**Background**

Laboratory staff fill and empty glass and plastic serological pipettes all day. Mouth pipetting is forbidden, and powered controllers need charging and cost too much for every bench. We want an unpowered, one-handed pipette controller for pipettes of 0.1 to 100 mL. It is a mid-priced product, at 50,000 a year.

We are a medium-sized maker of laboratory ware. We mould plastics and rubber, machine, press, weld, print and assemble, and buy castings, wire goods, seals and standard hardware.

**Goals**

- One stroke of the hand draws at least 40 mL, with no more than 45 N.
- It lifts a water column of 350 mm.
- The thumb controls filling, holding and draining, from single drops to 25 mL in 5 seconds. Released, the control returns to hold.
- The thumb needs at most 6 N and 10 mm of travel each way.
- On hold, no drop falls in 30 seconds.
- The last drop can be blown out with at least 0.3 mL of air.

**Constraints**

- At most 260 mm long, 70 mm across anywhere and 160 g.
- Pipette ends are 4.8 to 8.0 mm in diameter. They are pushed in along the axis with up to 20 N.
- A replaceable disc filter guards the inside against overfilling. Its body is 29 mm across and 5 mm thick, with a female Luer slip hub on one face and a male one on the other, each 8.5 mm long (ISO 80369-7). The hub is 6.5 mm outside.
- The user reaches the filter without tools.
- Reusable parts between pipette and filter stand steam at 121 °C for 20 minutes. The outside is wiped with 70% ethanol.
- Parts behind the filter can be taken out, rinsed and given new seals.
- The thumb control survives a careless push of 50 N.

**Design reasoning**

**What the hand and the liquid ask for**

A water column of 350 mm needs 1000 × 9.81 × 0.35 = 3.4 kPa. The hand must store more than that, and the thumb then lets it out in doses. Filling 25 mL in 5 seconds means 5 mL/s of air, while a single drop is about 0.05 mL. The valve must therefore work over a range of about a hundred to one, within 10 mm of thumb travel.

**Storing the vacuum: bulb or piston**

A piston of 40 mm bore needs a 32 mm stroke for 40 mL. It also needs a sliding seal 126 mm round, and 100 mL would still take three strokes with a valve between them. A rubber bulb has no sliding seal and recovers by itself.

The bulb is 54 mm across and 88 mm long and holds about 120 mL, so 40 mL is a third of its volume. Its silicone wall is 2.8 mm thick at 65 Shore A. I estimate that it recovers against 5.6 to 7 kPa and takes up to 39 N to squeeze. A thicker wall would pull harder, but would use up the remaining 6 N of hand force.

Squeezed air leaves through a silicone umbrella valve in the spigot that closes the bulb's mouth. It then passes four holes in the housing neck and the lever slot.

**One lever between two opposed valves**

Two buttons would make the thumb hunt between them, and pressing both would let air into the bulb. One lever between two opposed poppets can open only one at a time. Up connects the pipette to the bulb, and down lets in air.

The poppets stand 9 mm from the pivot and the thumb 44.5 mm. At 9 degrees the thumb has moved 44.5 × sin 9° = 7.0 mm and the poppet about 1.4 mm. A gap of 0.15 mm at each stem lets both valves close.

Each spring has a rate of 1.38 N/mm and 5 mm of preload. That gives 6.9 N shut and 8.8 N open. A vacuum of 10 kPa on the 5.7 mm bore pulls with only 0.26 N, so the valve stays shut. At full swing the contact has moved out to an arm of 10.9 mm, so the spring asks 8.8 × 10.9 / 44.5 = 2.2 N of the thumb.

**Metering drops**

A flat rubber seat on the 3.6 mm port would open π × 3.6 × 0.1 = 1.1 mm² at a lift of 0.1 mm, which is half a millimetre at the thumb. That is a rush of air with no drops before it.

Instead, an O-ring on the poppet slides in the 5.7 mm bore, and air passes it only through a V notch. The notch starts 0.1 mm beyond the shut ring's middle, is 0.15 mm deep at 0.4 mm and 1 mm deep at 0.9 mm. I estimate 0.58 mm² open at full lift. At 2.5 kPa air moves at √(2 × 2500 / 1.2) = 65 m/s, which gives 0.6 × 65 × 0.58 = 23 mL/s. The price is about 3 mm of thumb travel before anything flows.

The ring is a bought 3 × 1.5 in EPDM, greased. Its groove leaves 1.3 mm for the 1.5 mm cord, a squeeze of 13%, which seals without much drag.

**Sealing a lever that swings**

The lever reaches into the sealed chamber between the valves. Where its seal sits, 17 mm from the pivot, it moves 17 × tan 9° = 2.7 mm sideways, too far for a plain ring. A thin silicone cone flexes instead. Its sleeve grips the lever, and its rim is squeezed from 1.5 to 1.25 mm by a retainer. The retainer's slot also stops the lever at 9 degrees.

The lever is acetal, for low friction on the pin and under the stainless poppets. A steel stick screws into it through the housing's slot, so the valve can slide out once the stick is removed. A curved shield on the lever covers the slot from behind.

**Nose, filter and last drop**

A set of stepped inserts would get lost, so one silicone taper from 9.3 to 4.3 mm takes every pipette end. Above it come the filter and a second silicone adapter into the valve's duct. Two ribs in the housing back the filter, so the 20 N push of a pipette goes into the housing and not into the valve. The nose cone unscrews by hand in three turns of a 3 mm pitch.

A silicone dome of 17.4 mm opens into the same duct, above the thumb. Pressing it by 5 mm sends air straight down the pipette, whatever the bulb holds.

**A housing whose core must come out**

The grip is 45 mm at the waist and flares towards the bulb. Its inside widens to nearly 50 mm, but the thread for the bulb's locking ring needs a neck with a 38 mm bore. In one piece, the core could not leave. The neck is therefore a separate moulding, screwed into the housing's 52 mm mouth. Unscrewed with a pin spanner, it also frees the valve for rinsing.

**Making 50,000 a year**

- **Housing and neck:** injection-moulded ABS, which shrinks little, so the threads hold their size. The walls are about 2 mm, and up to about 3 mm at the threads.
- **Nose cone, locking ring, spigot, valve body, plugs, retainer and lever tip:** injection-moulded PP, which stands ethanol and flexes well in latches. Cone and ring come off unscrewing cores, so their grip ribs run out along the pull.
- **Lever:** moulded along its length, so no flash crosses the boot's land.
- **Bulb, boot, dome, adapters, pin cap and umbrella:** moulded silicone. The bulb's mouth stretches to leave its mandrel.
- **Poppets:** turned, for a groove without a seam.
- **Stick:** cold headed, with rolled thread and knurl.
- **Springs:** coiled from stainless wire.
- **Bought:** O-rings, a 2 × 8 mm dowel as pivot and the disc filter.

**Order of assembly**

1. Put retainer and boot on the lever, and set them into the valve body. Add pin and cap.
2. Fit ringed poppets and springs, and latch on both plugs, the upper one with its O-ring. Add the dome and the spigot's O-ring.
3. Slide the valve into the housing from above with the dome pressed in, until it springs out through its opening. Screw in the neck.
4. Press the tip onto the stick, and screw this in through the slot.
5. Pull the bulb into its ring, insert the spigot with its umbrella, and screw the group on.
6. Add filter adapter, filter, pipette adapter and nose cone.

**Check against the brief**

- **Size and mass:** met. It is 230 mm long, about 61 mm from lever tip to back, and 138 g.
- **40 mL a stroke, 45 N, 350 mm of water:** to be tested. Estimates are 50 mL, 39 N and at least 5.6 kPa.
- **Drops to 25 mL in 5 seconds:** to be tested. A lift 0.12 mm short would cut the open area to about 0.40 mm².
- **Thumb travel:** met, 7.0 mm each way.
- **Thumb force and return to hold:** to be tested. I estimate 3.3 N greased, and 5.4 N with the grease washed out and a boot at its thickest and hardest.
- **30 seconds without a drop:** to be tested.
- **Blow-out:** to be tested, estimated at 0.45 mL.
- **Pipette ends of 4.8 to 8.0 mm:** met. They meet the taper 30 and 16 mm inside the adapter. The grip on wet glass is to be tested.
- **20 N push:** met. The ribs carry it on about 10 mm², at 2 MPa, and ABS yields near 40 MPa.
- **Filter fit and access without tools:** met. The 29 mm disc has a bore of over 32 mm, its hubs push into silicone bores of 5.5 mm and 4 to 3.5 mm, and the cone unscrews by hand.
- **Steam:** met for the pipette adapter, the only reusable part before the filter. Its silicone stands about 200 °C. The ABS housing must stay out of the autoclave.
- **Ethanol wipe:** to be tested on the ABS.
- **Rinsing and new seals:** met, except for the boot. The valve comes out and its plugs unlatch, but this needs a spanner. Changing the boot isn't shown: the pivot pin sits in a blind hole and needs a way to be pulled.
- **50 N on the lever:** to be tested. The stick sees 145 MPa at its socket's mouth, and hard-drawn 304 yields above 500 MPa. Its thinner M2.5 stud is still to be worked out. The lever sees 25 MPa at the boot's groove, and acetal yields near 65 MPa, but the groove's sharp corners can double the stress and must be rounded. The retainer's hold under about 72 N is unproven.
- **Cost:** not costed. Moulds, parts and assembly must be priced before release.

Two more weak spots remain. Ethanol wets the filter's membrane and passes into the valve. The buyer must say whether it will be pipetted; if so, the membrane must repel it. At full drain the top 5 mm of the slot is uncovered, because the dome's boss leaves no room for a longer shield. The boss must shrink or move up.

design.py (build123d, millimetres) builds the pieces and their assembly, and ends with product, the parts list, where each made piece names the folder of its shop programs. Its other words: bodies: what moves as one, the first standing still; joins: how the copies of a body hold; joints: a tree, each at 0 in the pose drawn; after: joints that move first; holds_by: the pair that keeps a setting, or hand, or load; stops: copies that meet at the end of a range; followers: pushed along until they touch; springs: their two ends; order: each copy with the way it comes from, and how far; show: about six seconds of the product at work; stands: false if it is held, hung or bolted down; comes_out: pulls right out; bends: pressed aside as the other moves; yearly: how many are made in a year; spec: the ratings, loads, sizes and flows of such a product.

FILE: design.py
"""Manual pipette controller, 0.1 to 100 mL: a bulb stores vacuum, a thumb lever fills or drains, a dome blows out."""
from math import cos, radians, sqrt, tan

from build123d import *


DRAFT, WALL, RIBS = 1, 2, 12
SHUT_OFF = 3  # the lean of faces along which a mould's halves shut on each other

# Heights on the axis, from the nose
HOUSING_Z, LEVER_Z, DOME_Z, RING_Z, BULB_Z, LENGTH = 41, 89.5, 113, 130, 141.5, 230

# Outlines as (radius, height)
CONE_LINE = [(12.4, 0), (16.3, 12), (20.6, 24), (22, 32), (22.3, HOUSING_Z)]
GRIP_LINE = [(22.4, HOUSING_Z), (22.4, 55), (24.7, 102), (29.2, 125), (26.4, RING_Z)]
BULB_LINE = [(20.2, BULB_Z), (23.8, 150), (26.3, 162), (27.2, 176), (26.1, 193), (22.9, 207), (17, 220), (9.8, 227.6), (0, LENGTH)]
RING_R, RING_TOP_R = 26, 22.5

# Thumb scoop, lever slot and dome
SCOOP_LINE = [(20.4, 50), (20.4, 70), (20.8, 90), (22.6, 105), (25.6, 116), (31, 126)]
SCOOP_CROWN = 18  # the axis of the scoop's floor lies this far behind the product's
SCOOP_Z, SCOOP_R, SCOOP_ANGLE = 57, 25, 20
SLOT_L, SLOT_W = 20, 4.8
DOME_R, DOME_Y = 8.7, -22.5

# Threads and the inside of the housing
NOSE_D, NOSE_PITCH, NOSE_L, NOSE_BORE_R = 40, 3, 9, 16.7
NECK_D, NECK_PITCH, NECK_L, NECK_BORE_R = 43, 2, 6, 18.8
MOUTH_D, MOUTH_PITCH, MOUTH_L = 52, 1.5, 7
GATE_FLAT_X = MOUTH_D / 2 - 0.6
FLOOR_Z, LEDGE_Z, CEILING_Z = HOUSING_Z + WALL, RING_Z - MOUTH_L, RING_Z - WALL
ROOM_LINE = [(20.1, FLOOR_Z), (20.6, 70), (21.7, 90), (23.3, 107), (24.8, 115)]
ROOM_FRONT = [(18.1, HOUSING_Z), (18.3, 56), (18.5, 71), (19, 90), (20.6, 105), (23.5, 116), (30, RING_Z)]
KEY_X, KEY_T, STOP_X = 18, 1.8, 10

# Pipette adapter and filter
ADAPTER_Z, ADAPTER_L, ADAPTER_R = 1, 44, 8.8
GUIDE_L, TAPER_L = 10, 22
THROAT = GUIDE_L + TAPER_L
FILTER_Z, FILTER_R, FILTER_T, NIPPLE_L = ADAPTER_Z + ADAPTER_L, 14.5, 5, 8.5
STOP_Z = FILTER_Z + FILTER_T

# Bulb mouth, spigot and exhaust valve
SPIGOT_Z, SPIGOT_R, SPIGOT_L, FLANGE_R, FLANGE_T = RING_Z + NECK_L, 8.1, 12.5, 20.5, 1.5
BULB_WALL, BULB_MOUTH_R, BULB_NECK_R, BULB_FLANGE_R, BULB_FOOT = 2.8, 16.4, 18.2, 19.6, SPIGOT_Z + FLANGE_T
LIP_R, LIP_Z, SQUEEZE = 18.6, BULB_Z - WALL, 0.4
EXHAUST_Y, UMBRELLA_R, UMBRELLA_STEM_R = 13.1, 4.7, 1.2

# O-rings as (bore, cord): each is stretched by 1 to 5%, and squeezed by 13% if it slides, else by 21%
SEAT_RING, PLUG_RING, SPIGOT_RING = (3, 1.5), (6, 1.5), (16, 2)
GLAND_R, GLAND_L = 4.3, 2.2
SOCKET_R, SOCKET_GLAND_R, SOCKET_GLAND_L = 11, 9.7, 2.7

# Valve, with heights from the lever's axis
BARREL_Y, PIVOT_Y, POCKET_Y = 8, 17, 21
VALVE_LOW, VALVE_HIGH, VALVE_WALL = -29, 31, 1.5
BORE_R, SEAT_R, PORT_R, SEAT = 3.3, 2.85, 1.8, 9
BARREL_R, BARREL_TOP_R = BORE_R + VALVE_WALL + 0.2, GLAND_R + VALVE_WALL
CATCH, CATCH_PLAY, LATCH_W, LATCH_T, LUG_W, LUG_H = 8, 0.25, 6, 1.1, 2.3, 0.9
WINDOW_L = CATCH + CATCH_PLAY
WING_X, WING_LOW, WING_W, WING_T, WEB_H, END_PLAY = 19.9, -28, 7, 2.4, 8, 0.3
BOOT_Y, BOOT_T, BOOT_R, CHAMBER_R = -9, 1.5, 10.9, 10
RETAINER_Y, RETAINER_R = -12.2, 12.2
BOSS_Z, BOSS_Y, BOSS_R, BOSS_L, DOME_RIM, DOME_WALL = DOME_Z - LEVER_Z, -17.5, 7.6, 3, -16, 1

# Poppets and springs
CROWN_R, STEM_R, COLLAR_R, ROOT_R, HEAD_R, TAIL_R = 8, PORT_R - 0.1, 2.35, 1.55, SEAT_R - 0.1, 2
COLLAR, HEAD, SPRING_FOOT, TAIL = SEAT + 0.8, SEAT + 2.4, SEAT + 3.4, SEAT + 5.4
SEAL = (COLLAR + HEAD) / 2
SPRING_D, SPRING_WIRE, SPRING_COILS, SPRING_L, SPRING_FREE = 5.5, 0.6, 7, 10.6, 15.6
PLUG = SPRING_FOOT + SPRING_L

# Lever
SWING = 9
TIP_D, TIP_Y, STICK_D = 4.3, -31.5, 3.2
SHIELD_Y, SHIELD_UP, SHIELD_STEP, SHIELD_DOWN, SHIELD_W, SHIELD_T = -18.2, 10.2, 7, 15.6, 8, 1.3
BLADE_H, BLADE_T, SHANK_R, SHANK_Y, HUB_R = 5, 3.3, 3.2, 3.4, 3.5
GROOVE_R, GROOVE_Y, GROOVE_END = 2.7, 0, 1.2  # for the boot's bead
SHIELD_R, BLADE_END = PIVOT_Y - SHIELD_Y - SHIELD_T, PIVOT_Y + 2.4
STICK_Y, KNURL_L, SHOULDER_Y = TIP_Y + 0.8, 6, -10
STUD_D, STUD_PITCH, STUD_L, TAPPED_L = 2.5, 0.45, 6, 7
PIN_D, PIN_L, PIN_FLOAT, PIN_BOSS_R, PIN_BOSS_X, CAP_R = 2, 8, 0.2, 2.9, 7.4, 1.5
STEM_PLAY = 0.15  # lets both seats close
CROWN = BLADE_H / 2 + STEM_PLAY
CROWN_H = CROWN_R - sqrt(CROWN_R ** 2 - STEM_R ** 2)
LIFT = round((PIVOT_Y - BARREL_Y) * tan(radians(SWING)) + (BLADE_H / 2 + CROWN_R) / cos(radians(SWING)) - CROWN_R - CROWN, 1)

# Passages as (radius, place along the passage)
NOSE_LINE = [(NOSE_BORE_R + 0.2, HOUSING_Z - NOSE_L), (NOSE_BORE_R, FLOOR_Z),
             (NOSE_BORE_R - (STOP_Z - FLOOR_Z) * tan(radians(SHUT_OFF)), STOP_Z)]
SEAT_LINE = [(PORT_R, SEAT), (SEAT_R, SEAT), (SEAT_R, SEAL + 2), (BORE_R, SEAL + 3.5)]
BARREL_LINE = [(BORE_R + 0.15, VALVE_LOW), *[(r, -z) for r, z in SEAT_LINE[::-1]], *SEAT_LINE, (BORE_R + 0.1, PLUG + 1),
               (GLAND_R, PLUG + 1), (GLAND_R + 0.06, VALVE_HIGH - 1), (GLAND_R + 0.5, VALVE_HIGH)]
DUCT_LINE = [(3.35, VALVE_LOW), (3.1, -3), (2.3, -3), (2, BOSS_Z)]
CHAMBER_LINE = [(6.8, 4.5, 0.6), (CHAMBER_R, BOOT_Y), (BOOT_R, BOOT_Y), (BOOT_R, RETAINER_Y + 0.7), (BOOT_R + 0.3, RETAINER_Y)]
BOSS_LINE = [(3.1, 2.2), (5.5, DOME_RIM + 1.5), (5.8, BOSS_Y - BOSS_L)]
PLUG_LINE = [(1.9, PLUG), (1.8, VALVE_HIGH + 2)]
PIN_LINE = [(PIN_D / 2, -PIN_L / 2 - PIN_FLOAT), (PIN_D / 2, PIN_L / 2 + PIN_FLOAT), (CAP_R, PIN_L / 2 + PIN_FLOAT),
            (CAP_R, PIN_BOSS_X - 0.5), (CAP_R + 0.3, PIN_BOSS_X)]
HUB_LINE = [(0.9, 2.4), (1, SHOULDER_Y), (STICK_D / 2 + 0.07, SHOULDER_Y), (STICK_D / 2 + 0.07, SHIELD_Y - 1)]

# The metering notch in each seat: the angle of its V, and (depth, height over the shut ring's middle)
NOTCH_ANGLE, NOTCH_LINE = 90, [(0, 0.1), (0.15, 0.4), (1, 0.9)]

ON_BASE = (Align.CENTER, Align.CENTER, Align.MIN)


def outline(points):
    """A polygon; a point's third number rounds that corner."""
    with BuildSketch(mode=Mode.PRIVATE) as section:
        Polygon(*[point[:2] for point in points], align=None)
        for point in points:
            if len(point) == 3:
                fillet(section.vertices().sort_by_distance(point[:2])[0], point[2])
    return section.sketch


def to_axis(line):
    """Closes an outline along its axis."""
    return [(0, line[0][1]), *line, (0, line[-1][1])]


def turned(points, y=0, mode=Mode.ADD):
    """Revolves an outline of (radius, height) about an upright axis."""
    revolve(Plane.XZ.offset(-y) * outline(points), Axis((0, y, 0), (0, 0, 1)), mode=mode)


def turned_across(points, z=0, mode=Mode.ADD):
    """Revolves an outline of (radius, y) about an axis from front to back."""
    revolve(Pos(0, 0, z) * outline(points), Axis((0, 0, z), (0, 1, 0)), mode=mode)


def rib(path, radius):
    """A round grip rib with rounded ends."""
    with BuildPart() as bead:
        with BuildSketch(Plane(path @ 0, x_dir=(path % 0).cross(Vector(0, 1, 0)), z_dir=path % 0)):
            Circle(radius)
        sweep(path=path)
        fillet(bead.faces().filter_by(GeomType.PLANE).edges(), 0.9 * radius)
    return bead.part


def lugs(radius, mouth):
    """Two ramped lugs behind a mouth of that outer radius."""
    half = [(radius + LUG_H, -CATCH), (radius + LUG_H, 1 - CATCH), (radius - 0.3, 4.5 - CATCH)]
    extrude(mouth * (Plane.XZ * outline(half + [(-x, z) for x, z in half[::-1]])), LUG_W / 2, both=True)


def latch_windows(radius):
    """The windows of two latches: they leave play past the lugs, and widen on through their yoke."""
    with BuildPart() as windows:
        with BuildSketch(Plane.XY.offset(-WINDOW_L)), PolarLocations(radius - 0.1, 2):
            Rectangle(2 * LATCH_T, LUG_W + 0.2, align=(Align.MIN, Align.CENTER))
        extrude(amount=WINDOW_L + VALVE_WALL, taper=-SHUT_OFF)
    return windows.part


def latches(radius, mouth):
    """A yoke on that mouth, with two springy loops that snap over its lugs and are lifted off with a fingernail."""
    middle = radius + 0.1 + LATCH_T / 2
    with BuildPart() as yoke:
        Box(2 * middle + LATCH_T, LATCH_W, VALVE_WALL, align=ON_BASE)
        with BuildSketch(), PolarLocations(middle, 2):
            Rectangle(LATCH_T, LATCH_W)
        extrude(amount=-WINDOW_L - 2, taper=DRAFT / 2)
    add(mouth * yoke.part)
    add(mouth * latch_windows(radius), mode=Mode.SUBTRACT)


def crowned(line):
    """All that lies behind a face with the scoop's crown, through (distance in front of the axis, height)."""
    with BuildPart() as behind:
        with BuildSketch(Plane.YZ):
            with BuildLine():
                face = Spline([(2 * SCOOP_CROWN + y, z) for y, z in line])
                Polyline(face @ 0, (SCOOP_CROWN, line[0][1]), (SCOOP_CROWN, line[-1][1]), face @ 1)
            make_face()
        revolve(axis=Axis((0, SCOOP_CROWN, 0), (0, 0, 1)))
    return behind.part


def scoop():
    """The thumb scoop: a hollow ramp that blends into a crowned floor."""
    with BuildPart() as hollow:
        with BuildSketch(Plane((0, -22.5, SCOOP_Z)).rotated((-SCOOP_ANGLE, 0, 0))):
            Circle(SCOOP_R, align=(Align.CENTER, Align.MAX))
        extrude(amount=90, both=True)
        with Locations((0, -22, LEVER_Z)):
            Box(39, 24, 72, mode=Mode.INTERSECT)
        add(crowned(SCOOP_LINE), mode=Mode.SUBTRACT)
        fillet(hollow.edges().sort_by_distance((0, -20, SCOOP_Z + 6))[0], 15)
    return hollow.part


def housing_room():
    # The inside of the grip widens upward all the way
    with BuildPart() as room:
        with BuildSketch(Plane.YZ):
            with BuildLine():
                wall = Spline(ROOM_LINE)
                Polyline(wall @ 1, (ROOM_LINE[-1][0] + 0.1, LEDGE_Z), (0, LEDGE_Z), (0, FLOOR_Z), wall @ 0)
            make_face()
        revolve()
        fillet(room.edges().sort_by(Axis.Z)[0], 0.8)
        add(crowned(ROOM_FRONT), mode=Mode.INTERSECT)
    return room.part


def make_housing():
    foot, shelf, mouth = HOUSING_Z - NOSE_L, LEVER_Z + WING_LOW, MOUTH_D / 2 + 0.1
    with BuildPart() as housing:
        with BuildSketch(Plane.YZ):
            with BuildLine():
                side = Line(GRIP_LINE[:2])
                for point in GRIP_LINE[2:]:  # waist, flare and shoulder
                    side = TangentArc(side @ 1, point, tangent=side % 1)
                Polyline(side @ 1, (0, RING_Z), (0, foot), (NOSE_D / 2, foot), (NOSE_D / 2, HOUSING_Z), GRIP_LINE[0])
            make_face()
        revolve()
        add(scoop(), mode=Mode.SUBTRACT)
        fillet(housing.edges(Select.NEW), 4)
        add(housing_room(), mode=Mode.SUBTRACT)
        turned(to_axis([(MOUTH_D / 2, LEDGE_Z), (MOUTH_D / 2, CEILING_Z), (mouth, CEILING_Z), (mouth, RING_Z)]), mode=Mode.SUBTRACT)
        # Lever slot and dome opening
        with BuildSketch(Plane.XZ.offset(18)):
            with Locations((0, LEVER_Z)):
                SlotOverall(SLOT_L, SLOT_W, rotation=90)
            with Locations((0, DOME_Z)):
                Circle(DOME_R + 0.1)
        extrude(amount=12, taper=-DRAFT, mode=Mode.SUBTRACT)
        # Two stepped ribs carry and key the valve's wings, and back the filter against the push of a pipette
        with BuildSketch(Plane.XY.offset(FLOOR_Z)):
            with PolarLocations(STOP_X, 2):
                Rectangle(11.5, KEY_T, align=(Align.MIN, Align.CENTER))
        extrude(amount=shelf + 3 - FLOOR_Z, taper=DRAFT / 2)
        with BuildSketch(Plane.XY.offset(shelf)):
            Rectangle(2 * KEY_X, 2 * KEY_T)
        extrude(amount=5, taper=-DRAFT, mode=Mode.SUBTRACT)
        turned(to_axis(NOSE_LINE), mode=Mode.SUBTRACT)
    return housing.part


def make_housing_neck():
    # Carries the upper thread and holds the valve down. It is screwed onto the housing's ledge at 3 N m, twice the
    # locking ring's torque, and comes out with a pin spanner when the valve is to be rinsed or changed
    skirt = MOUTH_D / 2
    with BuildPart() as neck:
        turned([(SPIGOT_R + 0.2, 0), (NECK_BORE_R, 0, 0.8), (NECK_BORE_R + 0.1, NECK_L), (NECK_D / 2, NECK_L), (NECK_D / 2, 0),
                (skirt - 0.1, 0), (skirt - 0.1, -WALL), (skirt, -WALL), (skirt, -MOUTH_L), (skirt - WALL, -MOUTH_L),
                (skirt - WALL - 0.1, -WALL, 0.8), (SOCKET_R + 1.5, -WALL, 0.5), (SOCKET_R + 1.3, -4.5), (SOCKET_R + 0.3, -4.5),
                (SOCKET_R + 0.1, -WALL), (SPIGOT_R + 0.2, -WALL)])
        with PolarLocations(15.3, 4):  # for the bulb's exhaust air, and for the spanner
            Hole(1.5)
        # A flat keeps the gate's vestige clear of the housing's mouth
        split(bisect_by=Plane.YZ.offset(GATE_FLAT_X), keep=Keep.BOTTOM)
    return neck.part


def make_nose_cone():
    thread_end, floor = HOUSING_Z - NOSE_L - 0.5, 4
    with BuildPart() as cone:
        with BuildSketch(Plane.YZ):
            with BuildLine():
                skin = Spline(CONE_LINE)
                Polyline(skin @ 1, (0, HOUSING_Z), (0, 0), skin @ 0)
            make_face()
        revolve()
        fillet(cone.edges().sort_by(Axis.Z)[0], 1)
        with PolarLocations(0, RIBS, start_angle=-6):
            add(rib(Edge.make_line((20.6, 0, 30.8), (20.9, 0, HOUSING_Z + 3)), 2))
        split(bisect_by=Plane.XY.offset(HOUSING_Z), keep=Keep.BOTTOM)
        # Thread, and the room round the tube that supports the adapter
        with BuildSketch(Plane.YZ) as room:
            with BuildLine():
                wall = Spline((11.6, floor), *[(r - WALL, z) for r, z in CONE_LINE[1:3]], (18.9, thread_end))
                Polyline(wall @ 1, (NOSE_D / 2, thread_end), (NOSE_D / 2, HOUSING_Z), (ADAPTER_R + 1.4, HOUSING_Z),
                         (ADAPTER_R + 1.75, floor), wall @ 0)
            make_face()
            fillet(room.vertices().group_by(Axis.Y)[0], 0.5)
        revolve(mode=Mode.SUBTRACT)
        turned(to_axis([(ADAPTER_R + 0.5, 0), (ADAPTER_R + 0.1, HOUSING_Z)]), mode=Mode.SUBTRACT)
    return cone.part


def make_locking_ring():
    height, lip = BULB_Z - RING_Z, LIP_Z - RING_Z
    with BuildPart() as ring:
        with BuildSketch(Plane.YZ):
            with BuildLine():
                skin = RadiusArc((RING_R - 0.1, WALL), (RING_TOP_R, height), -40)
                Polyline(skin @ 1, (0, height), (0, WALL), skin @ 0)
            make_face()
        revolve()
        with PolarLocations(0, RIBS, start_angle=180 / RIBS):
            add(rib(Edge.make_line((25.3, 0, -1), (21.3, 0, 10.7)), 2.4))
        # The ribs run out into the rim
        turned(to_axis([(RING_R, WALL), (RING_R - 0.4, height)]), mode=Mode.INTERSECT)
        turned(to_axis([(RING_R, 0, 1.2), (RING_R, WALL)]))
        # Thread, the lip that clamps the bulb, and a groove that cores out the rim
        turned(to_axis([(NECK_D / 2, 0), (NECK_D / 2, NECK_L + 1), (FLANGE_R + 0.3, NECK_L + 1), (FLANGE_R + 0.25, lip, 0.4),
                        (LIP_R, lip, 0.3), (LIP_R, height)]), mode=Mode.SUBTRACT)
        turned([(23.1, 0), (24.4, 0), (24.1, 4, 0.4), (23.2, 4, 0.4)], mode=Mode.SUBTRACT)
    return ring.part


def bulb_skin():
    return Edge.make_spline([Vector(point) for point in BULB_LINE], tangents=[(0.5, 0.87), (-1, 0)], scale=False)


def under_skin(depth, start, end):
    """A line at that depth under the bulb's skin, between two fractions of its length."""
    skin, spots = bulb_skin(), [start + (end - start) * k / 12 for k in range(13)]
    return Edge.make_spline([skin @ u + Vector(0, 0, depth).cross(skin % u) for u in spots])


def bulb_room():
    # The mouth stretches by half to leave the mandrel
    with BuildPart() as room:
        with BuildSketch(Plane.XZ):
            with BuildLine():
                wall = under_skin(BULB_WALL, 0.02, 1)
                add(wall)
                Polyline(wall @ 0, (BULB_MOUTH_R, BULB_Z + 1), (BULB_MOUTH_R, BULB_FOOT), (0, BULB_FOOT), wall @ 1)
            make_face()
        revolve()
    return room.part


def make_bulb():
    # At 65 Shore A its wall recovers against an estimated 5.6 to 7 kPa
    flange = LIP_Z + SQUEEZE  # flange and neck fill 82% of the room between ring and spigot
    with BuildPart() as bulb:
        with BuildSketch(Plane.XZ):
            with BuildLine():
                add(bulb_skin())
                Polyline(BULB_LINE[0], (BULB_NECK_R, BULB_Z), (BULB_NECK_R, flange), (BULB_FLANGE_R, flange),
                         (BULB_FLANGE_R, BULB_FOOT), (0, BULB_FOOT), BULB_LINE[-1])
            make_face()
        revolve()
        with PolarLocations(0, RIBS, start_angle=180 / RIBS):
            add(rib(Plane.XZ * under_skin(1.75, 0.03, 0.83), 2.3))
        add(bulb_room(), mode=Mode.SUBTRACT)
    return bulb.part


def make_spigot():
    # Its collar stretches the bulb's mouth, and its tube plugs into the valve
    collar, bore = BULB_MOUTH_R + 0.2, SPIGOT_R - VALVE_WALL
    with BuildPart() as spigot:
        turned([(bore + 0.1, -SPIGOT_L), (SPIGOT_R - 0.5, -SPIGOT_L), (SPIGOT_R, 1.5 - SPIGOT_L), (SPIGOT_R + 0.1, 0),
                (FLANGE_R, 0), (FLANGE_R, FLANGE_T), (collar, FLANGE_T), (collar - 0.1, 5.5), (collar - 0.6, 6.5),
                (collar - 1.4, 6.5), (collar - 1.5, FLANGE_T), (bore - 0.1, FLANGE_T, 1)])
        with Locations((0, EXHAUST_Y, 0)):  # the umbrella's stem, and four ports under its rim
            Hole(UMBRELLA_STEM_R, FLANGE_T)
            with GridLocations(5.4, 2.4, 2, 2):
                Hole(0.7, FLANGE_T)
    return spigot.part


def make_exhaust_valve():
    # An umbrella whose rim presses 0.45 into the spigot's underside, with a bead and a tail to pull it in by
    rim, stem, preload = UMBRELLA_R, UMBRELLA_STEM_R, 0.45
    with BuildPart() as valve:
        turned([(0, -1.4), (2, -1.2), (rim, -0.5), (rim, preload), (rim - 0.7, preload), (rim - 0.9, -0.1), (stem, -0.7),
                (stem, FLANGE_T), (stem + 0.5, FLANGE_T), (stem + 0.5, 2), (0.8, 3.5), (0.7, 6), (0, 6)])
    return valve.part


def pocket():
    # The room in which the lever's blade swings
    with BuildPart() as room:
        for y, width, height in ((CHAMBER_LINE[0][1], BLADE_T + 1.1, 10), (POCKET_Y - 1.2, BLADE_T + 0.3, BLADE_H + 0.6)):
            with BuildSketch(Plane.XZ.offset(-y)):
                Rectangle(width, height)
        loft()
    return room.part


def metering_notch():
    # Air passes the sliding seat ring only here: drops up to 0.6 of lift, then more and more, to a stream at full lift
    with BuildPart() as notch:
        for depth, z in NOTCH_LINE + [(NOTCH_LINE[-1][0] + 0.15, -VALVE_LOW - SEAL)]:
            with BuildSketch(Plane.XY.offset(SEAL + z)), Locations((0, SEAT_R - 0.5)):
                half = (depth + 0.5) * tan(radians(NOTCH_ANGLE / 2))
                Polygon((-half, 0), (half, 0), (0, depth + 0.49), align=None)
        loft(ruled=True)
        # A flute leads the air along the poppet's stem
        with BuildSketch(), Locations((0, PORT_R + 0.2)):
            Circle(0.6)
        extrude(amount=SEAT)
    return notch.part


def barrel_room():
    with BuildPart() as room:
        turned(to_axis(BARREL_LINE), BARREL_Y)
        with Locations((0, BARREL_Y, 0)), Locations(Rot(0, 0, 0), Rot(0, 180, 0)):
            add(metering_notch())
    return room.part


def make_valve_body():
    # A barrel for two poppets, a lever chamber between their seats, and a duct from filter to dome
    waist, groove = PORT_R + 2.2, BOSS_R - 0.6
    with BuildPart() as body:
        turned(to_axis([(BARREL_R, VALVE_LOW), (BARREL_R, 1 - SEAT), (waist, 2 - SEAT), (waist, SEAT - 2), (BARREL_R, SEAT - 1),
                        (BARREL_R, PLUG - 2.5), (BARREL_TOP_R, PLUG - 0.5), (BARREL_TOP_R, VALVE_HIGH)]), BARREL_Y)
        # Duct and chamber
        turned(to_axis([(4.9, VALVE_LOW), (3.6, BOSS_Z)]))
        turned_across([(0, 6.3), (8.3, 6), (CHAMBER_R + 1, BOOT_Y + 1.7, 0.5), (RETAINER_R, BOOT_Y + 1.4),
                       (RETAINER_R, RETAINER_Y), (0, RETAINER_Y)])
        # The dome's boss: shoulder, groove and barb
        turned_across([(0, 3.4), (4.5, 3.2), (groove, DOME_RIM + 1.2), (BOSS_R + 0.2, DOME_RIM + 1), (BOSS_R + 0.2, DOME_RIM + 0.1),
                       (groove, DOME_RIM), (groove, BOSS_Y), (BOSS_R, BOSS_Y), (BOSS_R - 0.05, BOSS_Y - BOSS_L + 1),
                       (BOSS_R - 0.7, BOSS_Y - BOSS_L), (0, BOSS_Y - BOSS_L)], BOSS_Z)
        # Lugs for the two plugs and the boot's retainer
        lugs(BARREL_TOP_R, Pos(0, BARREL_Y, VALVE_HIGH))
        lugs(BARREL_R, Pos(0, BARREL_Y, VALVE_LOW) * Rot(0, 180, 0))
        lugs(RETAINER_R, Pos(0, RETAINER_Y, 0) * Rot(90, 0, 0))
        # Blade pocket and pivot bosses
        with BuildSketch(Plane.YZ):
            Polygon((5, -6.4), (POCKET_Y, -4.2), (POCKET_Y, 4.2), (5, 6.4), align=None)
        extrude(amount=3.4, both=True, taper=3)
        for reach in (PIN_BOSS_X, PIN_LINE[0][1] - 1.2):
            with BuildSketch(Plane.YZ), Locations((PIVOT_Y, 0)):
                Circle(PIN_BOSS_R)
            extrude(amount=reach, taper=DRAFT)
        # Wings, braced by a web and notched for the housing's ribs
        with BuildSketch(Plane.YZ):
            with Locations((0, WING_LOW + WING_T / 2)):
                Rectangle(WING_W, WING_T + 0.2)
        extrude(amount=WING_X, both=True, taper=DRAFT / 2)
        for x, thick, high in ((-KEY_X + 1, 1.3, 0.5), (0, 1.7, WEB_H), (KEY_X - 1, 1.3, 0.5)):
            with BuildSketch(Plane.YZ.offset(x)):
                with Locations((0, WING_LOW + WING_T - 1)):
                    Rectangle(thick, high + 1, align=(Align.CENTER, Align.MIN))
        loft(ruled=True)
        with Locations((0, 0, WING_LOW)), PolarLocations(WING_X, 2):
            Box(2 * (WING_X - KEY_X + 0.1), KEY_T - 0.2, 3 * WING_T, mode=Mode.SUBTRACT)
        # Spring bores with their seats, and the air passages
        add(barrel_room(), mode=Mode.SUBTRACT)
        turned(to_axis(DUCT_LINE), mode=Mode.SUBTRACT)
        turned_across(to_axis(CHAMBER_LINE), mode=Mode.SUBTRACT)
        turned_across(to_axis(BOSS_LINE), BOSS_Z, Mode.SUBTRACT)
        add(pocket(), mode=Mode.SUBTRACT)
        # A blind hole takes the pivot pin and its cap
        revolve(Pos(0, PIVOT_Y) * Rot(0, 0, -90) * outline(to_axis(PIN_LINE)), Axis((0, PIVOT_Y, 0), (1, 0, 0)), mode=Mode.SUBTRACT)
    return body.part


def make_socket_plug():
    # Seats the suction spring, and leads from the barrel to the spigot on the axis
    top, floor = CEILING_Z - LEVER_Z, VALVE_HIGH + VALVE_WALL
    nose, step, flange = PLUG_RING[0] / 2 + 0.1, PLUG + 1 + GLAND_L, BARREL_TOP_R + 2
    with BuildPart() as plug:
        latches(BARREL_TOP_R, Pos(0, BARREL_Y, VALVE_HIGH))
        turned(to_axis([(nose - 0.2, PLUG), (nose - 0.05, PLUG + 0.7), (nose + 0.05, step), (GLAND_R - 0.1, step), (GLAND_R, VALVE_HIGH),
                        (flange, VALVE_HIGH), (flange, floor), (BORE_R + 0.4, floor), (BORE_R, floor + 2)]), BARREL_Y)
        turned(to_axis([(SOCKET_R + 0.2, VALVE_HIGH), (SOCKET_R + 0.2, floor), (SOCKET_R, top - END_PLAY)]))
        turned(to_axis([(SPIGOT_R + 0.1, floor), (SPIGOT_R + 0.2, top - SOCKET_GLAND_L),
                        (SOCKET_GLAND_R, top - SOCKET_GLAND_L, 0.4), (SOCKET_GLAND_R, top)]), mode=Mode.SUBTRACT)
        turned(to_axis(PLUG_LINE), BARREL_Y, Mode.SUBTRACT)
    return plug.part


def make_vent_plug():
    # Seats the vent spring and lets air in
    with BuildPart() as plug:
        latches(BARREL_R, Pos(0, 0, -VALVE_LOW))
        turned(to_axis([(BORE_R - 0.1, PLUG), (BORE_R, -VALVE_LOW)]))
        turned(to_axis([(PORT_R, PLUG), (PORT_R - 0.1, VALVE_WALL - VALVE_LOW)]), mode=Mode.SUBTRACT)
    return plug.part


def make_pin_cap():
    # A rubber stopper, squeezed by 14%: keeps the pivot pin in, and shuts its hole airtight
    stub, body = PIN_BOSS_X - PIN_L / 2 - PIN_FLOAT - 0.6, CAP_R + 0.25
    with BuildPart() as cap:
        turned(to_axis([(CAP_R - 0.2, -stub), (body, 0.7 - stub), (body, 0), (PIN_BOSS_R, 0), (PIN_BOSS_R, 1.2, 0.5)]))
    return cap.part


def make_poppet():
    # A crowned stem, a collar that rests on the seat's floor, the seat ring's groove, a head, and a tail in the spring
    with BuildPart() as poppet:
        with BuildSketch(Plane.XZ):
            with BuildLine():
                crown = TangentArc((0, CROWN), (STEM_R, CROWN + CROWN_H), tangent=(1, 0))
                Polyline(crown @ 1, (STEM_R, SEAT), (COLLAR_R, SEAT), (COLLAR_R, COLLAR), (ROOT_R, COLLAR), (ROOT_R, HEAD),
                         (HEAD_R, HEAD), (HEAD_R, SPRING_FOOT), (TAIL_R, SPRING_FOOT), (TAIL_R, TAIL), (0, TAIL), crown @ 0)
            make_face()
        revolve()
    return poppet.part


def make_spring():
    # Closes a seat and returns the lever, which the boot then centres; the coil is drawn as its envelope
    with BuildPart() as spring:
        Cylinder(SPRING_D / 2, SPRING_L, align=ON_BASE)
        Hole(SPRING_D / 2 - SPRING_WIRE)
    return spring.part


def make_lever(tapped=True):
    with BuildPart() as lever:
        # A stepped shield backs the housing's slot at rest and in filling; the dome's boss leaves no room for more above
        for thick, low, high in ((SHIELD_T, -SHIELD_STEP, SHIELD_UP), (SHIELD_T - 0.3, -SHIELD_DOWN, 0)):
            with BuildSketch(Plane.YZ):
                with Locations((PIVOT_Y, 0)):
                    Circle(SHIELD_R + thick)
                    Circle(SHIELD_R, mode=Mode.SUBTRACT)
                with Locations((SHIELD_Y, low)):
                    Rectangle(15, high - low, align=(Align.CENTER, Align.MIN), mode=Mode.INTERSECT)
            extrude(amount=SHIELD_W / 2, both=True)
        # A groove holds the boot's bead, and the boot seals on the seamless land behind it
        turned_across([(0, SHANK_Y), (SHANK_R, SHANK_Y), (SHANK_R, GROOVE_END), (GROOVE_R, GROOVE_END), (GROOVE_R, GROOVE_Y),
                       (SHANK_R, GROOVE_Y), (HUB_R, SHOULDER_Y + 3), (HUB_R, SHIELD_Y + 1), (0, SHIELD_Y + 1)])
        # The blade between the poppet stems
        for y in (SHANK_Y, BLADE_END):
            less = 2 * (y - BARREL_Y) * tan(radians(DRAFT / 2))
            with BuildSketch(Plane.XZ.offset(-y)):
                Rectangle(BLADE_T - less, BLADE_H - less)
        loft()
        fillet(lever.edges().filter_by(Axis.X).group_by(Axis.Y)[-1], 1.2)
        with Locations(Plane.YZ * Pos(PIVOT_Y, 0)):
            Cylinder(PIN_D / 2 + 0.05, BLADE_T, mode=Mode.SUBTRACT)
        # A blind, tapped socket for the stick
        turned_across(to_axis(HUB_LINE), mode=Mode.SUBTRACT)
        if tapped:
            turned_across(to_axis([(STUD_D / 2, SHOULDER_Y), (STUD_D / 2, SHOULDER_Y + TAPPED_L)]), mode=Mode.SUBTRACT)
    return lever.part


def make_lever_stick():
    # The tip's core of hard-drawn wire. It screws in through the housing's slot, and out again to free the valve
    with BuildPart() as stick:
        turned_across(to_axis([(STICK_D / 2, STICK_Y, 0.8), (STICK_D / 2, SHOULDER_Y), (STUD_D / 2, SHOULDER_Y),
                               (STUD_D / 2, SHOULDER_Y + STUD_L)]))
    return stick.part


def make_lever_tip():
    # A clear cap, pressed onto the stick's knurl
    rim = SHIELD_Y - 0.3
    with BuildPart() as tip:
        turned_across(to_axis([(TIP_D / 2, TIP_Y, 1.5), (TIP_D / 2, rim)]))
        turned_across(to_axis([(STICK_D / 2 - 0.04, STICK_Y, 0.8), (STICK_D / 2 - 0.04, STICK_Y + KNURL_L),
                               (STICK_D / 2 + 0.1, STICK_Y + KNURL_L + 0.4), (STICK_D / 2 + 0.1, rim)]), mode=Mode.SUBTRACT)
    return tip.part


def make_boot():
    # A thin cone of 40 Shore A seals the lever's entry: its rim is squeezed radially by 17%, its sleeve stretched by 16%
    rim, face, bead, bore, sleeve = BOOT_R + 0.1, BOOT_Y - 2.2, GROOVE_R - 0.3, SHANK_R - 0.45, SHANK_R + 0.75
    with BuildPart() as boot:
        turned_across([(rim - BOOT_T, face), (rim, face), (rim, BOOT_Y), (CHAMBER_R - 0.2, BOOT_Y), (sleeve, GROOVE_Y + 0.6),
                       (sleeve, SHANK_Y - 0.2), (bore, SHANK_Y - 0.2), (bore, GROOVE_END), (bead, GROOVE_END), (bead, GROOVE_Y),
                       (sleeve - 0.3, GROOVE_Y), (rim - BOOT_T, BOOT_Y - 0.6)])
    return boot.part


def make_boot_retainer():
    # A cap whose inner ring squeezes the boot's rim. Its slot guides the lever and stops it both ways; the latches key it
    front, skirt, ring = RETAINER_Y - VALVE_WALL, RETAINER_R + 0.1, BOOT_R - BOOT_T + 0.25
    reach = (PIVOT_Y - front) * tan(radians(SWING)) + HUB_R + 0.05
    with BuildPart() as retainer:
        turned_across(to_axis([(skirt + 0.9, front, 0.8), (skirt + 0.9, RETAINER_Y + 2), (skirt, RETAINER_Y + 2), (skirt, RETAINER_Y),
                               (ring, RETAINER_Y), (ring, BOOT_Y - 1.3), (ring - 0.35, BOOT_Y - 0.7), (ring - 1, BOOT_Y - 0.7),
                               (ring - 1.1, RETAINER_Y)]))
        latches(RETAINER_R, Pos(0, RETAINER_Y, 0) * Rot(90, 0, 0))
        with BuildSketch(Plane.XZ.offset(-RETAINER_Y)):
            SlotOverall(2 * reach, 2 * HUB_R + 0.3, rotation=90)
        extrude(amount=VALVE_WALL, mode=Mode.SUBTRACT)
    return retainer.part


def make_dome():
    grip, bead = BOSS_R - 0.35, BOSS_R - 0.7  # a band seals on the boss, and a bead catches behind it
    with BuildPart() as dome:
        with BuildSketch():
            with Locations((0, DOME_Y)):
                Circle(DOME_R)
                Circle(DOME_R - DOME_WALL, mode=Mode.SUBTRACT)
                Rectangle(2 * DOME_R, 2 * DOME_R, align=(Align.MIN, Align.MAX), mode=Mode.INTERSECT)
            Polygon((DOME_R, DOME_Y), (DOME_R, DOME_RIM), (grip, DOME_RIM), (bead, DOME_RIM - 0.7), (bead, BOSS_Y), (grip, BOSS_Y),
                    (grip, BOSS_Y - BOSS_L), (DOME_R - DOME_WALL, DOME_Y), align=None)
        revolve(axis=Axis.Y)
    return dome.part


def make_pipette_adapter():
    # Nose for serological pipettes, 9.3 to 4.3 over 22, behind a guide that keeps wide ones from swinging.
    # The upper bore grips the filter's hub hard enough to draw the filter out, and the cone squeezes the flange
    flange, wide, narrow, hub = HOUSING_Z - ADAPTER_Z - SQUEEZE, 9.3 / 2, 4.3 / 2, 2.75
    with BuildPart() as adapter:
        turned(to_axis([(ADAPTER_R, 0, 0.5), (ADAPTER_R, flange), (ADAPTER_R + 2, flange), (ADAPTER_R + 2, ADAPTER_L)]))
        turned(to_axis([(wide + 0.8, 0), (wide + 0.3, 0.5), (wide, GUIDE_L), (narrow, THROAT),
                        (hub, THROAT + 2), (hub, ADAPTER_L - 0.8), (3.5, ADAPTER_L)]), mode=Mode.SUBTRACT)
    return adapter.part


def make_filter_adapter():
    # Grips the filter's male Luer, and plugs into the valve's duct up to its step
    step, plug = LEVER_Z + VALVE_LOW - STOP_Z, DUCT_LINE[0][0] + 0.35
    with BuildPart() as adapter:
        turned([(2.4, 0), (plug + 1, 0), (plug + 1, step), (plug, step), (plug - 0.1, step + 9), (plug - 0.6, step + 10),
                (1.75, step + 10), (1.75, NIPPLE_L), (2, 0.5)])
    return adapter.part


def make_filter():
    # Disc filter, its 25 mm membrane left undrawn: female Luer below, male Luer above (ISO 80369-7)
    top, taper, face = FILTER_T + NIPPLE_L, 0.03 * NIPPLE_L, FILTER_R - 1.5
    hub, female, male = 6.5 / 2, 4.3 / 2, 3.95 / 2
    with BuildPart() as disc:
        turned([(female, -NIPPLE_L), (hub, -NIPPLE_L), (hub, 0), (face, 0), (face, 1), (FILTER_R, 1), (FILTER_R, FILTER_T - 1),
                (face, FILTER_T - 1), (face, FILTER_T), (male + taper, FILTER_T), (male, top), (1.2, top), (1.2, 0), (female - taper, 0)])
    return disc.part


def make_o_ring(bore, cord):
    with BuildPart() as ring:
        Torus((bore + cord) / 2, cord / 2)
    return ring.part


def make_pivot_pin():
    with BuildPart() as pin:
        Cylinder(PIN_D / 2, PIN_L, align=ON_BASE)
        chamfer(pin.edges().filter_by(GeomType.CIRCLE), 0.2)
    return pin.part

if __name__ == "__main__":
    valve = Pos(0, 0, LEVER_Z)
    upper = Pos(0, BARREL_Y, LEVER_Z)
    lower = upper * Rot(0, 180, 0)
    poppet, seat_ring, spring = make_poppet(), make_o_ring(*SEAT_RING), make_spring()
    assembly = Compound(children=[
        Location() * make_housing(),  # Housing-1
        Pos(0, 0, RING_Z) * make_housing_neck(),  # Housing neck-1
        Location() * make_nose_cone(),  # Nose cone-1
        Pos(0, 0, RING_Z) * make_locking_ring(),  # Locking ring-1
        Location() * make_bulb(),  # Bulb-1
        Pos(0, 0, SPIGOT_Z) * make_spigot(),  # Spigot-1
        Pos(0, EXHAUST_Y, SPIGOT_Z) * make_exhaust_valve(),  # Exhaust valve-1
        valve * make_valve_body(),  # Valve body-1
        valve * make_socket_plug(),  # Socket plug-1
        lower * make_vent_plug(),  # Vent plug-1
        *[end * poppet for end in (upper, lower)],  # Poppet
        *[end * Pos(0, 0, SEAL) * seat_ring for end in (upper, lower)],  # Seat ring
        *[end * Pos(0, 0, SPRING_FOOT) * spring for end in (upper, lower)],  # Spring
        upper * Pos(0, 0, PLUG + 1 + GLAND_L / 2) * make_o_ring(*PLUG_RING),  # Plug O-ring-1
        Pos(0, 0, CEILING_Z - SOCKET_GLAND_L / 2) * make_o_ring(*SPIGOT_RING),  # Spigot O-ring-1
        valve * make_lever(),  # Lever-1
        valve * make_lever_stick(),  # Lever stick-1
        valve * make_lever_tip(),  # Lever tip-1
        Pos(-PIN_L / 2, PIVOT_Y, LEVER_Z) * Rot(0, 90, 0) * make_pivot_pin(),  # Pivot pin-1
        Pos(PIN_BOSS_X, PIVOT_Y, LEVER_Z) * Rot(0, 90, 0) * make_pin_cap(),  # Pin cap-1
        valve * make_boot(),  # Boot-1
        valve * make_boot_retainer(),  # Boot retainer-1
        Pos(0, 0, DOME_Z) * make_dome(),  # Dome-1
        Pos(0, 0, ADAPTER_Z) * make_pipette_adapter(),  # Pipette adapter-1
        Pos(0, 0, FILTER_Z) * make_filter(),  # Filter-1
        Pos(0, 0, STOP_Z) * make_filter_adapter(),  # Filter adapter-1
    ])

UP, DOWN, FRONT, BACK, RIGHT = [0, 0, 1], [0, 0, -1], [0, -1, 0], [0, 1, 0], [1, 0, 0]
NOSE, THUMB = [0, 0, ADAPTER_Z + 3], [0, TIP_Y + 4, LEVER_Z]
CONE_OFF, RING_OFF = 360 * NOSE_L / NOSE_PITCH, 360 * NECK_L / NECK_PITCH
WHITE, YELLOW, MILKY = "#e8e8ea plastic", "#d2a91c plastic", "#dfe1e2 rubber"

product = {
    "name": "Manual pipette controller 0.1-100 mL",
    "yearly": 50000,
    "pieces": {
        # The moulded threads are three turns of a rounded cap thread with running play, not ISO metric; drawn plain
        "Housing": {"folder": "housing", "material": "ABS", "finish": WHITE,
                    "threads": [{"male": True, "d": NOSE_D, "pitch": NOSE_PITCH, "from": [0, 0, HOUSING_Z - NOSE_L], "to": [0, 0, HOUSING_Z]},
                                {"male": False, "d": MOUTH_D, "pitch": MOUTH_PITCH, "from": [0, 0, CEILING_Z], "to": [0, 0, LEDGE_Z]}]},
        "Housing neck": {"folder": "housing_neck", "material": "ABS", "finish": WHITE,
                         "threads": [{"male": True, "d": NECK_D, "pitch": NECK_PITCH, "from": [0, 0, NECK_L], "to": [0, 0, 0]},
                                     {"male": True, "d": MOUTH_D, "pitch": MOUTH_PITCH, "from": [0, 0, -MOUTH_L], "to": [0, 0, -WALL]}]},
        "Nose cone": {"folder": "nose_cone", "material": "PP", "finish": YELLOW,
                      "threads": [{"male": False, "d": NOSE_D, "pitch": NOSE_PITCH, "from": [0, 0, HOUSING_Z], "to": [0, 0, HOUSING_Z - NOSE_L - 0.5]}]},
        "Locking ring": {"folder": "locking_ring", "material": "PP", "finish": YELLOW,
                         "threads": [{"male": False, "d": NECK_D, "pitch": NECK_PITCH, "from": [0, 0, 0], "to": [0, 0, NECK_L + 1]}]},
        "Bulb": {"folder": "bulb", "material": "silicone", "finish": MILKY},
        "Spigot": {"folder": "spigot", "material": "PP", "finish": WHITE},
        "Exhaust valve": {"folder": "exhaust_valve", "material": "silicone", "finish": MILKY},
        "Valve body": {"folder": "valve_body", "material": "PP", "finish": YELLOW},
        "Socket plug": {"folder": "socket_plug", "material": "PP", "finish": YELLOW},
        "Vent plug": {"folder": "vent_plug", "material": "PP", "finish": YELLOW},
        "Pin cap": {"folder": "pin_cap", "material": "silicone", "finish": MILKY},
        "Poppet": {"folder": "poppet", "material": "stainless steel 303", "finish": "stainless steel"},
        "Spring": {"folder": "spring", "material": "stainless steel 304", "finish": "stainless steel"},
        "Lever": {"folder": "lever", "material": "acetal (POM)", "finish": "#a07c24 plastic",
                  "threads": [{"male": False, "d": STUD_D, "pitch": STUD_PITCH, "from": [0, SHOULDER_Y, 0], "to": [0, SHOULDER_Y + TAPPED_L, 0]}]},
        "Lever stick": {"folder": "lever_stick", "material": "stainless steel 304", "finish": "stainless steel",
                        "threads": [{"male": True, "d": STUD_D, "pitch": STUD_PITCH, "from": [0, SHOULDER_Y + STUD_L, 0], "to": [0, SHOULDER_Y, 0]}]},
        "Lever tip": {"folder": "lever_tip", "material": "PP medical", "finish": "clear"},
        "Boot": {"folder": "boot", "material": "silicone", "finish": "#a07c24 rubber"},
        "Boot retainer": {"folder": "boot_retainer", "material": "PP", "finish": YELLOW},
        "Dome": {"folder": "dome", "material": "silicone", "finish": MILKY},
        "Pipette adapter": {"folder": "pipette_adapter", "material": "silicone", "finish": MILKY},
        "Filter adapter": {"folder": "filter_adapter", "material": "silicone", "finish": MILKY},
        "Filter": {"bought": "disc filter 25 mm, PTFE 3 micron, Luer slip", "material": "PP", "finish": WHITE, "grams": 2.5},
        "Seat ring": {"bought": "ORING 3x1.5", "material": "rubber EPDM"},  # 50 Shore A; it and the poppet's crown get silicone grease
        "Plug O-ring": {"bought": "ORING 6x1.5", "material": "silicone"},
        "Spigot O-ring": {"bought": "ORING 16x2", "material": "silicone"},
        "Pivot pin": {"bought": "ISO2338 2x8", "material": "stainless steel 304"},
    },
    "bodies": {
        "frame": ["Housing-1"],
        "lever": ["Lever-1", "Lever stick-1", "Lever tip-1"],
        "suction poppet": ["Poppet-1", "Seat ring-1"],
        "vent poppet": ["Poppet-2", "Seat ring-2"],
        "cone": ["Nose cone-1"],
        "adapter": ["Pipette adapter-1"],
        "filter": ["Filter-1"],
        # The ring can slip round on the bulb's flange until it is tight
        "bulb": ["Locking ring-1", "Bulb-1", "Spigot-1", "Exhaust valve-1"],
    },
    "joins": [
        ["Boot retainer-1", "Valve body-1", "snap"],
        ["Pin cap-1", "Valve body-1", "press"],  # a rubber push fit
        ["Socket plug-1", "Valve body-1", "snap"],
        ["Vent plug-1", "Valve body-1", "snap"],
        ["Dome-1", "Valve body-1", "snap"],
        ["Filter adapter-1", "Valve body-1", "press"],  # a rubber push fit, pulled out for cleaning
        ["Lever tip-1", "Lever stick-1", "press"],
        ["Bulb-1", "Locking ring-1", "snap"],  # the flange is folded through the lip and opens behind it
        ["Spigot-1", "Bulb-1", "press"],  # a rubber push fit that the ring then clamps
        ["Exhaust valve-1", "Spigot-1", "snap"],
    ],
    "joints": [
        {"name": "lever", "type": "hinge", "on": "frame", "moves": "lever", "at": [0, PIVOT_Y, LEVER_Z], "axis": [-1, 0, 0], "range": [-SWING, SWING],
         "holds_by": "hand"},
        # The poppets have no stop of their own: the lever's stops end their lift, here with 0.1 to spare
        {"name": "suction", "type": "slide", "on": "frame", "moves": "suction poppet", "at": [0, BARREL_Y, LEVER_Z + SEAT], "axis": UP, "range": [0, LIFT + 0.1]},
        {"name": "vent", "type": "slide", "on": "frame", "moves": "vent poppet", "at": [0, BARREL_Y, LEVER_Z - SEAT], "axis": DOWN, "range": [0, LIFT + 0.1]},
        {"name": "cone", "type": "screw", "on": "frame", "moves": "cone", "at": [0, 0, HOUSING_Z], "axis": DOWN, "pitch": NOSE_PITCH,
         "range": [0, CONE_OFF], "comes_out": True},
        {"name": "ring", "type": "screw", "on": "frame", "moves": "bulb", "at": [0, 0, RING_Z], "axis": UP, "pitch": NECK_PITCH,
         "range": [0, RING_OFF], "comes_out": True},
        {"name": "filter", "type": "slide", "on": "frame", "moves": "filter", "at": [0, 0, FILTER_Z], "axis": DOWN, "range": [0, NIPPLE_L],
         "comes_out": True, "after": {"cone": CONE_OFF}, "holds_by": ["Filter adapter-1", "Filter-1"]},
        {"name": "adapter", "type": "slide", "on": "filter", "moves": "adapter", "at": [0, 0, FILTER_Z], "axis": DOWN, "range": [0, NIPPLE_L],
         "comes_out": True, "after": {"cone": CONE_OFF}, "holds_by": ["Pipette adapter-1", "Filter-1"]},
    ],
    "stops": [{"joint": "lever", "at": end, "between": ["Lever-1", "Boot retainer-1"]} for end in (-SWING, SWING)],
    "followers": [{"joint": "suction", "between": ["Poppet-1", "Lever-1"], "toward": -1},
                  {"joint": "vent", "between": ["Poppet-2", "Lever-1"], "toward": -1}],
    "bends": [["Boot-1", "Lever-1"]],  # the boot is fast to both lever and valve body, and flexes between them
    "springs": [{"copy": copy, "from": [body, [0, BARREL_Y, LEVER_Z + way * SPRING_FOOT]], "to": ["frame", [0, BARREL_Y, LEVER_Z + way * PLUG]]}
                for copy, body, way in (("Spring-1", "suction poppet", 1), ("Spring-2", "vent poppet", -1))],
    "order": [
        {"group": "suction poppet", "steps": [{"put": ["Poppet-1"]}, {"put": ["Seat ring-1"], "from": DOWN, "travel": 12}]},
        {"group": "vent poppet", "steps": [{"put": ["Poppet-2"]}, {"put": ["Seat ring-2"], "from": UP, "travel": 12}]},
        {"group": "lever", "steps": [
            {"put": ["Lever-1"]},
            {"put": ["Boot retainer-1"], "from": BACK, "travel": 36},
            {"put": ["Boot-1"], "from": BACK, "travel": 34}]},
        {"group": "valve", "steps": [
            {"put": ["Valve body-1"]},
            {"put": ["@lever"], "from": FRONT, "travel": 42},
            {"put": ["Pivot pin-1"], "from": RIGHT, "travel": 28},
            {"put": ["Pin cap-1"], "from": RIGHT, "travel": 20},
            {"put": ["@suction poppet"], "from": UP, "travel": 35},
            {"put": ["Spring-1"], "from": UP, "travel": 25},
            {"put": ["Plug O-ring-1"], "from": UP, "travel": 12},
            {"put": ["Socket plug-1"], "from": UP, "travel": 15},
            {"put": ["@vent poppet"], "from": DOWN, "travel": 35},
            {"put": ["Spring-2"], "from": DOWN, "travel": 25},
            {"put": ["Vent plug-1"], "from": DOWN, "travel": 12},
            {"put": ["Dome-1"], "from": FRONT, "travel": 22},
            {"put": ["Spigot O-ring-1"], "from": UP, "travel": 10}]},
        {"group": "tip", "steps": [{"put": ["Lever stick-1"]}, {"put": ["Lever tip-1"], "from": FRONT, "travel": 15}]},
        {"group": "spigot", "steps": [{"put": ["Spigot-1"]}, {"put": ["Exhaust valve-1"], "from": DOWN, "travel": 22}]},
        {"group": "bulb", "steps": [
            {"put": ["Locking ring-1"]},
            {"put": ["Bulb-1"], "from": UP, "travel": 15},
            {"put": ["@spigot"], "from": DOWN, "travel": 20}]},
        {"put": ["Housing-1"]},
        {"put": ["@valve"], "from": UP, "travel": 75},  # the dome's crown is pressed in by 6 until it springs out through its opening
        {"put": ["Housing neck-1"], "from": UP, "travel": 12},
        {"put": ["@tip"], "from": FRONT, "travel": 30},
        {"put": ["@bulb"], "from": UP, "travel": 20},
        {"put": ["Filter adapter-1"], "from": DOWN, "travel": 42},
        {"put": ["Filter-1"], "from": DOWN, "travel": 30},
        {"put": ["Pipette adapter-1"], "from": DOWN, "travel": 20},
        {"put": ["Nose cone-1"], "from": DOWN, "travel": 45},
    ],
    "show": [
        {"move": {"lever": SWING}, "seconds": 1.5},  # fill
        {"move": {"lever": 0}, "seconds": 0.7},
        {"move": {"lever": -SWING / 2}, "seconds": 1},  # set the meniscus
        {"move": {"lever": 0}, "seconds": 0.6},
        {"move": {"lever": -SWING}, "seconds": 1.5},  # deliver
        {"move": {"lever": 0}, "seconds": 0.7},
    ],
    "stands": False,
    "spec": {
        "size": [59, None, LENGTH], "grams": 138, "range_c": [0, 35],
        "mates": [["Pipette adapter-1", "nose"], ["Filter-1", "luer male"], ["Filter-1", "luer female"]],
        # Liquid reaches the first two when a pipette is overfilled, and the rest only if it wets the membrane, as ethanol does.
        # The adapters are steamed, a wet filter is replaced, and the valve is taken out, unlatched and rinsed
        "wetted": ["Pipette adapter-1", "Filter-1", "Filter adapter-1", "Valve body-1", "Lever-1", "Pivot pin-1", "Pin cap-1", "Boot-1", "Dome-1",
                   "Poppet-1", "Poppet-2", "Seat ring-1", "Seat ring-2", "Spring-1", "Plug O-ring-1", "Socket plug-1"],
        "meets": ["water", "ethanol", "autoclave"],
        "work": [{"drive": "lever", "by": "finger", "out": out, "travel": LIFT} for out in ("suction", "vent")],
        "loads": [{"joint": "lever", "newtons": 50}, {"on": "Pipette adapter-1", "newtons": 20, "way": UP, "at": NOSE}],
        "flows": [
            # The suction side is proved tight at 0.1 bar, which is more than the bulb pulls
            {"of": "air", "bar": 0.1, "in": NOSE, "out": [0, 0, BULB_Z + 10], "open": {"lever": SWING}, "shut": {"lever": 0}, "bore": 0.7},
            {"of": "air", "bar": 0.05, "in": [0, BARREL_Y, LEVER_Z + VALVE_LOW + 2], "out": NOSE, "open": {"lever": -SWING}, "shut": {"lever": 0}, "bore": 0.7}],
        "acts": [
            # Bulb, dome and exhaust valve flex without a joint, and their forces are rough estimates
            {"act": "push pipette into nose", "mate": "serological pipette, rod diameter 8", "grip": "Pipette adapter-1", "at": NOSE, "hold": "Housing-1",
             "by": ["Pipette adapter-1"], "curve": [[0, 0], [16, 0], [20, 5], [25, 16]], "source": "worked"},
            {"act": "squeeze bulb", "grip": "Bulb-1", "at": [BULB_LINE[3][0], 0, BULB_LINE[3][1]], "hold": "Housing-1",
             "by": ["Bulb-1", "back pressure"], "curve": [[0, 0], [5, 11], [15, 22], [30, 32], [35, 39]], "source": "worked"},
            # The boot's thin cone only flexes, and adds about 0.8 N at either end of the lever's travel
            {"act": "lever up to fill", "joint": "lever", "from": 0, "to": SWING, "grip": "Lever tip-1", "at": THUMB, "hold": "Housing-1",
             "by": ["Spring-1", ["Seat ring-1", "Valve body-1"], "Boot-1"],
             "curve": [[0, 0], [1, 0.1], [1.5, 1.8], [SWING, 3.3]], "source": "worked"},
            {"act": "lever down to drain", "joint": "lever", "from": 0, "to": -SWING, "grip": "Lever tip-1", "at": THUMB, "hold": "Housing-1",
             "by": ["Spring-2", ["Seat ring-2", "Valve body-1"], "Boot-1"],
             "curve": [[0, 0], [-1, 0.1], [-1.5, 1.8], [-SWING, 3.3]], "source": "worked"},
            {"act": "press blow-out dome", "grip": "Dome-1", "at": [0, DOME_Y - DOME_R, DOME_Z], "hold": "Housing-1",
             "by": ["Dome-1", "back pressure"], "curve": [[0, 0], [1, 1.5], [3, 3], [5, 4.5]], "source": "worked"},
            {"act": "pull pipette out of nose", "mate": "serological pipette, rod diameter 8", "grip": "Pipette adapter-1", "at": NOSE, "hold": "Housing-1",
             "by": ["Pipette adapter-1"], "curve": [[0, 13], [5, 4], [9, 0], [25, 0]], "source": "worked"},
            {"act": "unscrew nose cone", "joint": "cone", "from": 0, "to": CONE_OFF, "grip": "Nose cone-1", "at": [22.5, 0, HOUSING_Z - 5], "hold": "Housing-1",
             "by": [["Nose cone-1", "Housing-1"]], "curve": [[0, 400], [15, 150], [50, 20], [CONE_OFF, 10]], "source": "worked"},
            {"act": "pull filter out", "joint": "filter", "from": 0, "to": NIPPLE_L, "grip": "Pipette adapter-1", "at": [ADAPTER_R, 0, 15],
             "hold": "Housing-1", "by": [["Filter-1", "Filter adapter-1"]], "curve": [[0, 8], [NIPPLE_L, 0]], "source": "worked"},
            {"act": "pull adapter off filter", "joint": "adapter", "from": 0, "to": NIPPLE_L, "grip": "Pipette adapter-1", "at": [ADAPTER_R, 0, 15],
             "hold": "Filter-1", "by": [["Pipette adapter-1", "Filter-1"]], "curve": [[0, 19], [NIPPLE_L, 0]], "source": "worked"},
            {"act": "screw nose cone on", "joint": "cone", "from": CONE_OFF, "to": 0, "grip": "Nose cone-1", "at": [22.5, 0, HOUSING_Z - 5], "hold": "Housing-1",
             "by": [["Nose cone-1", "Housing-1"]], "curve": [[CONE_OFF, 10], [50, 20], [15, 150], [0, 550]], "source": "worked"},
            {"act": "unscrew ring with bulb", "joint": "ring", "from": 0, "to": RING_OFF, "grip": "Locking ring-1", "at": [RING_R, 0, RING_Z + WALL], "hold": "Housing-1",
             "by": [["Locking ring-1", "Housing neck-1"], ["Spigot-1", "Spigot O-ring-1"]], "curve": [[0, 1100], [70, 150], [RING_OFF, 100]], "source": "worked"},
        ],
    },
}
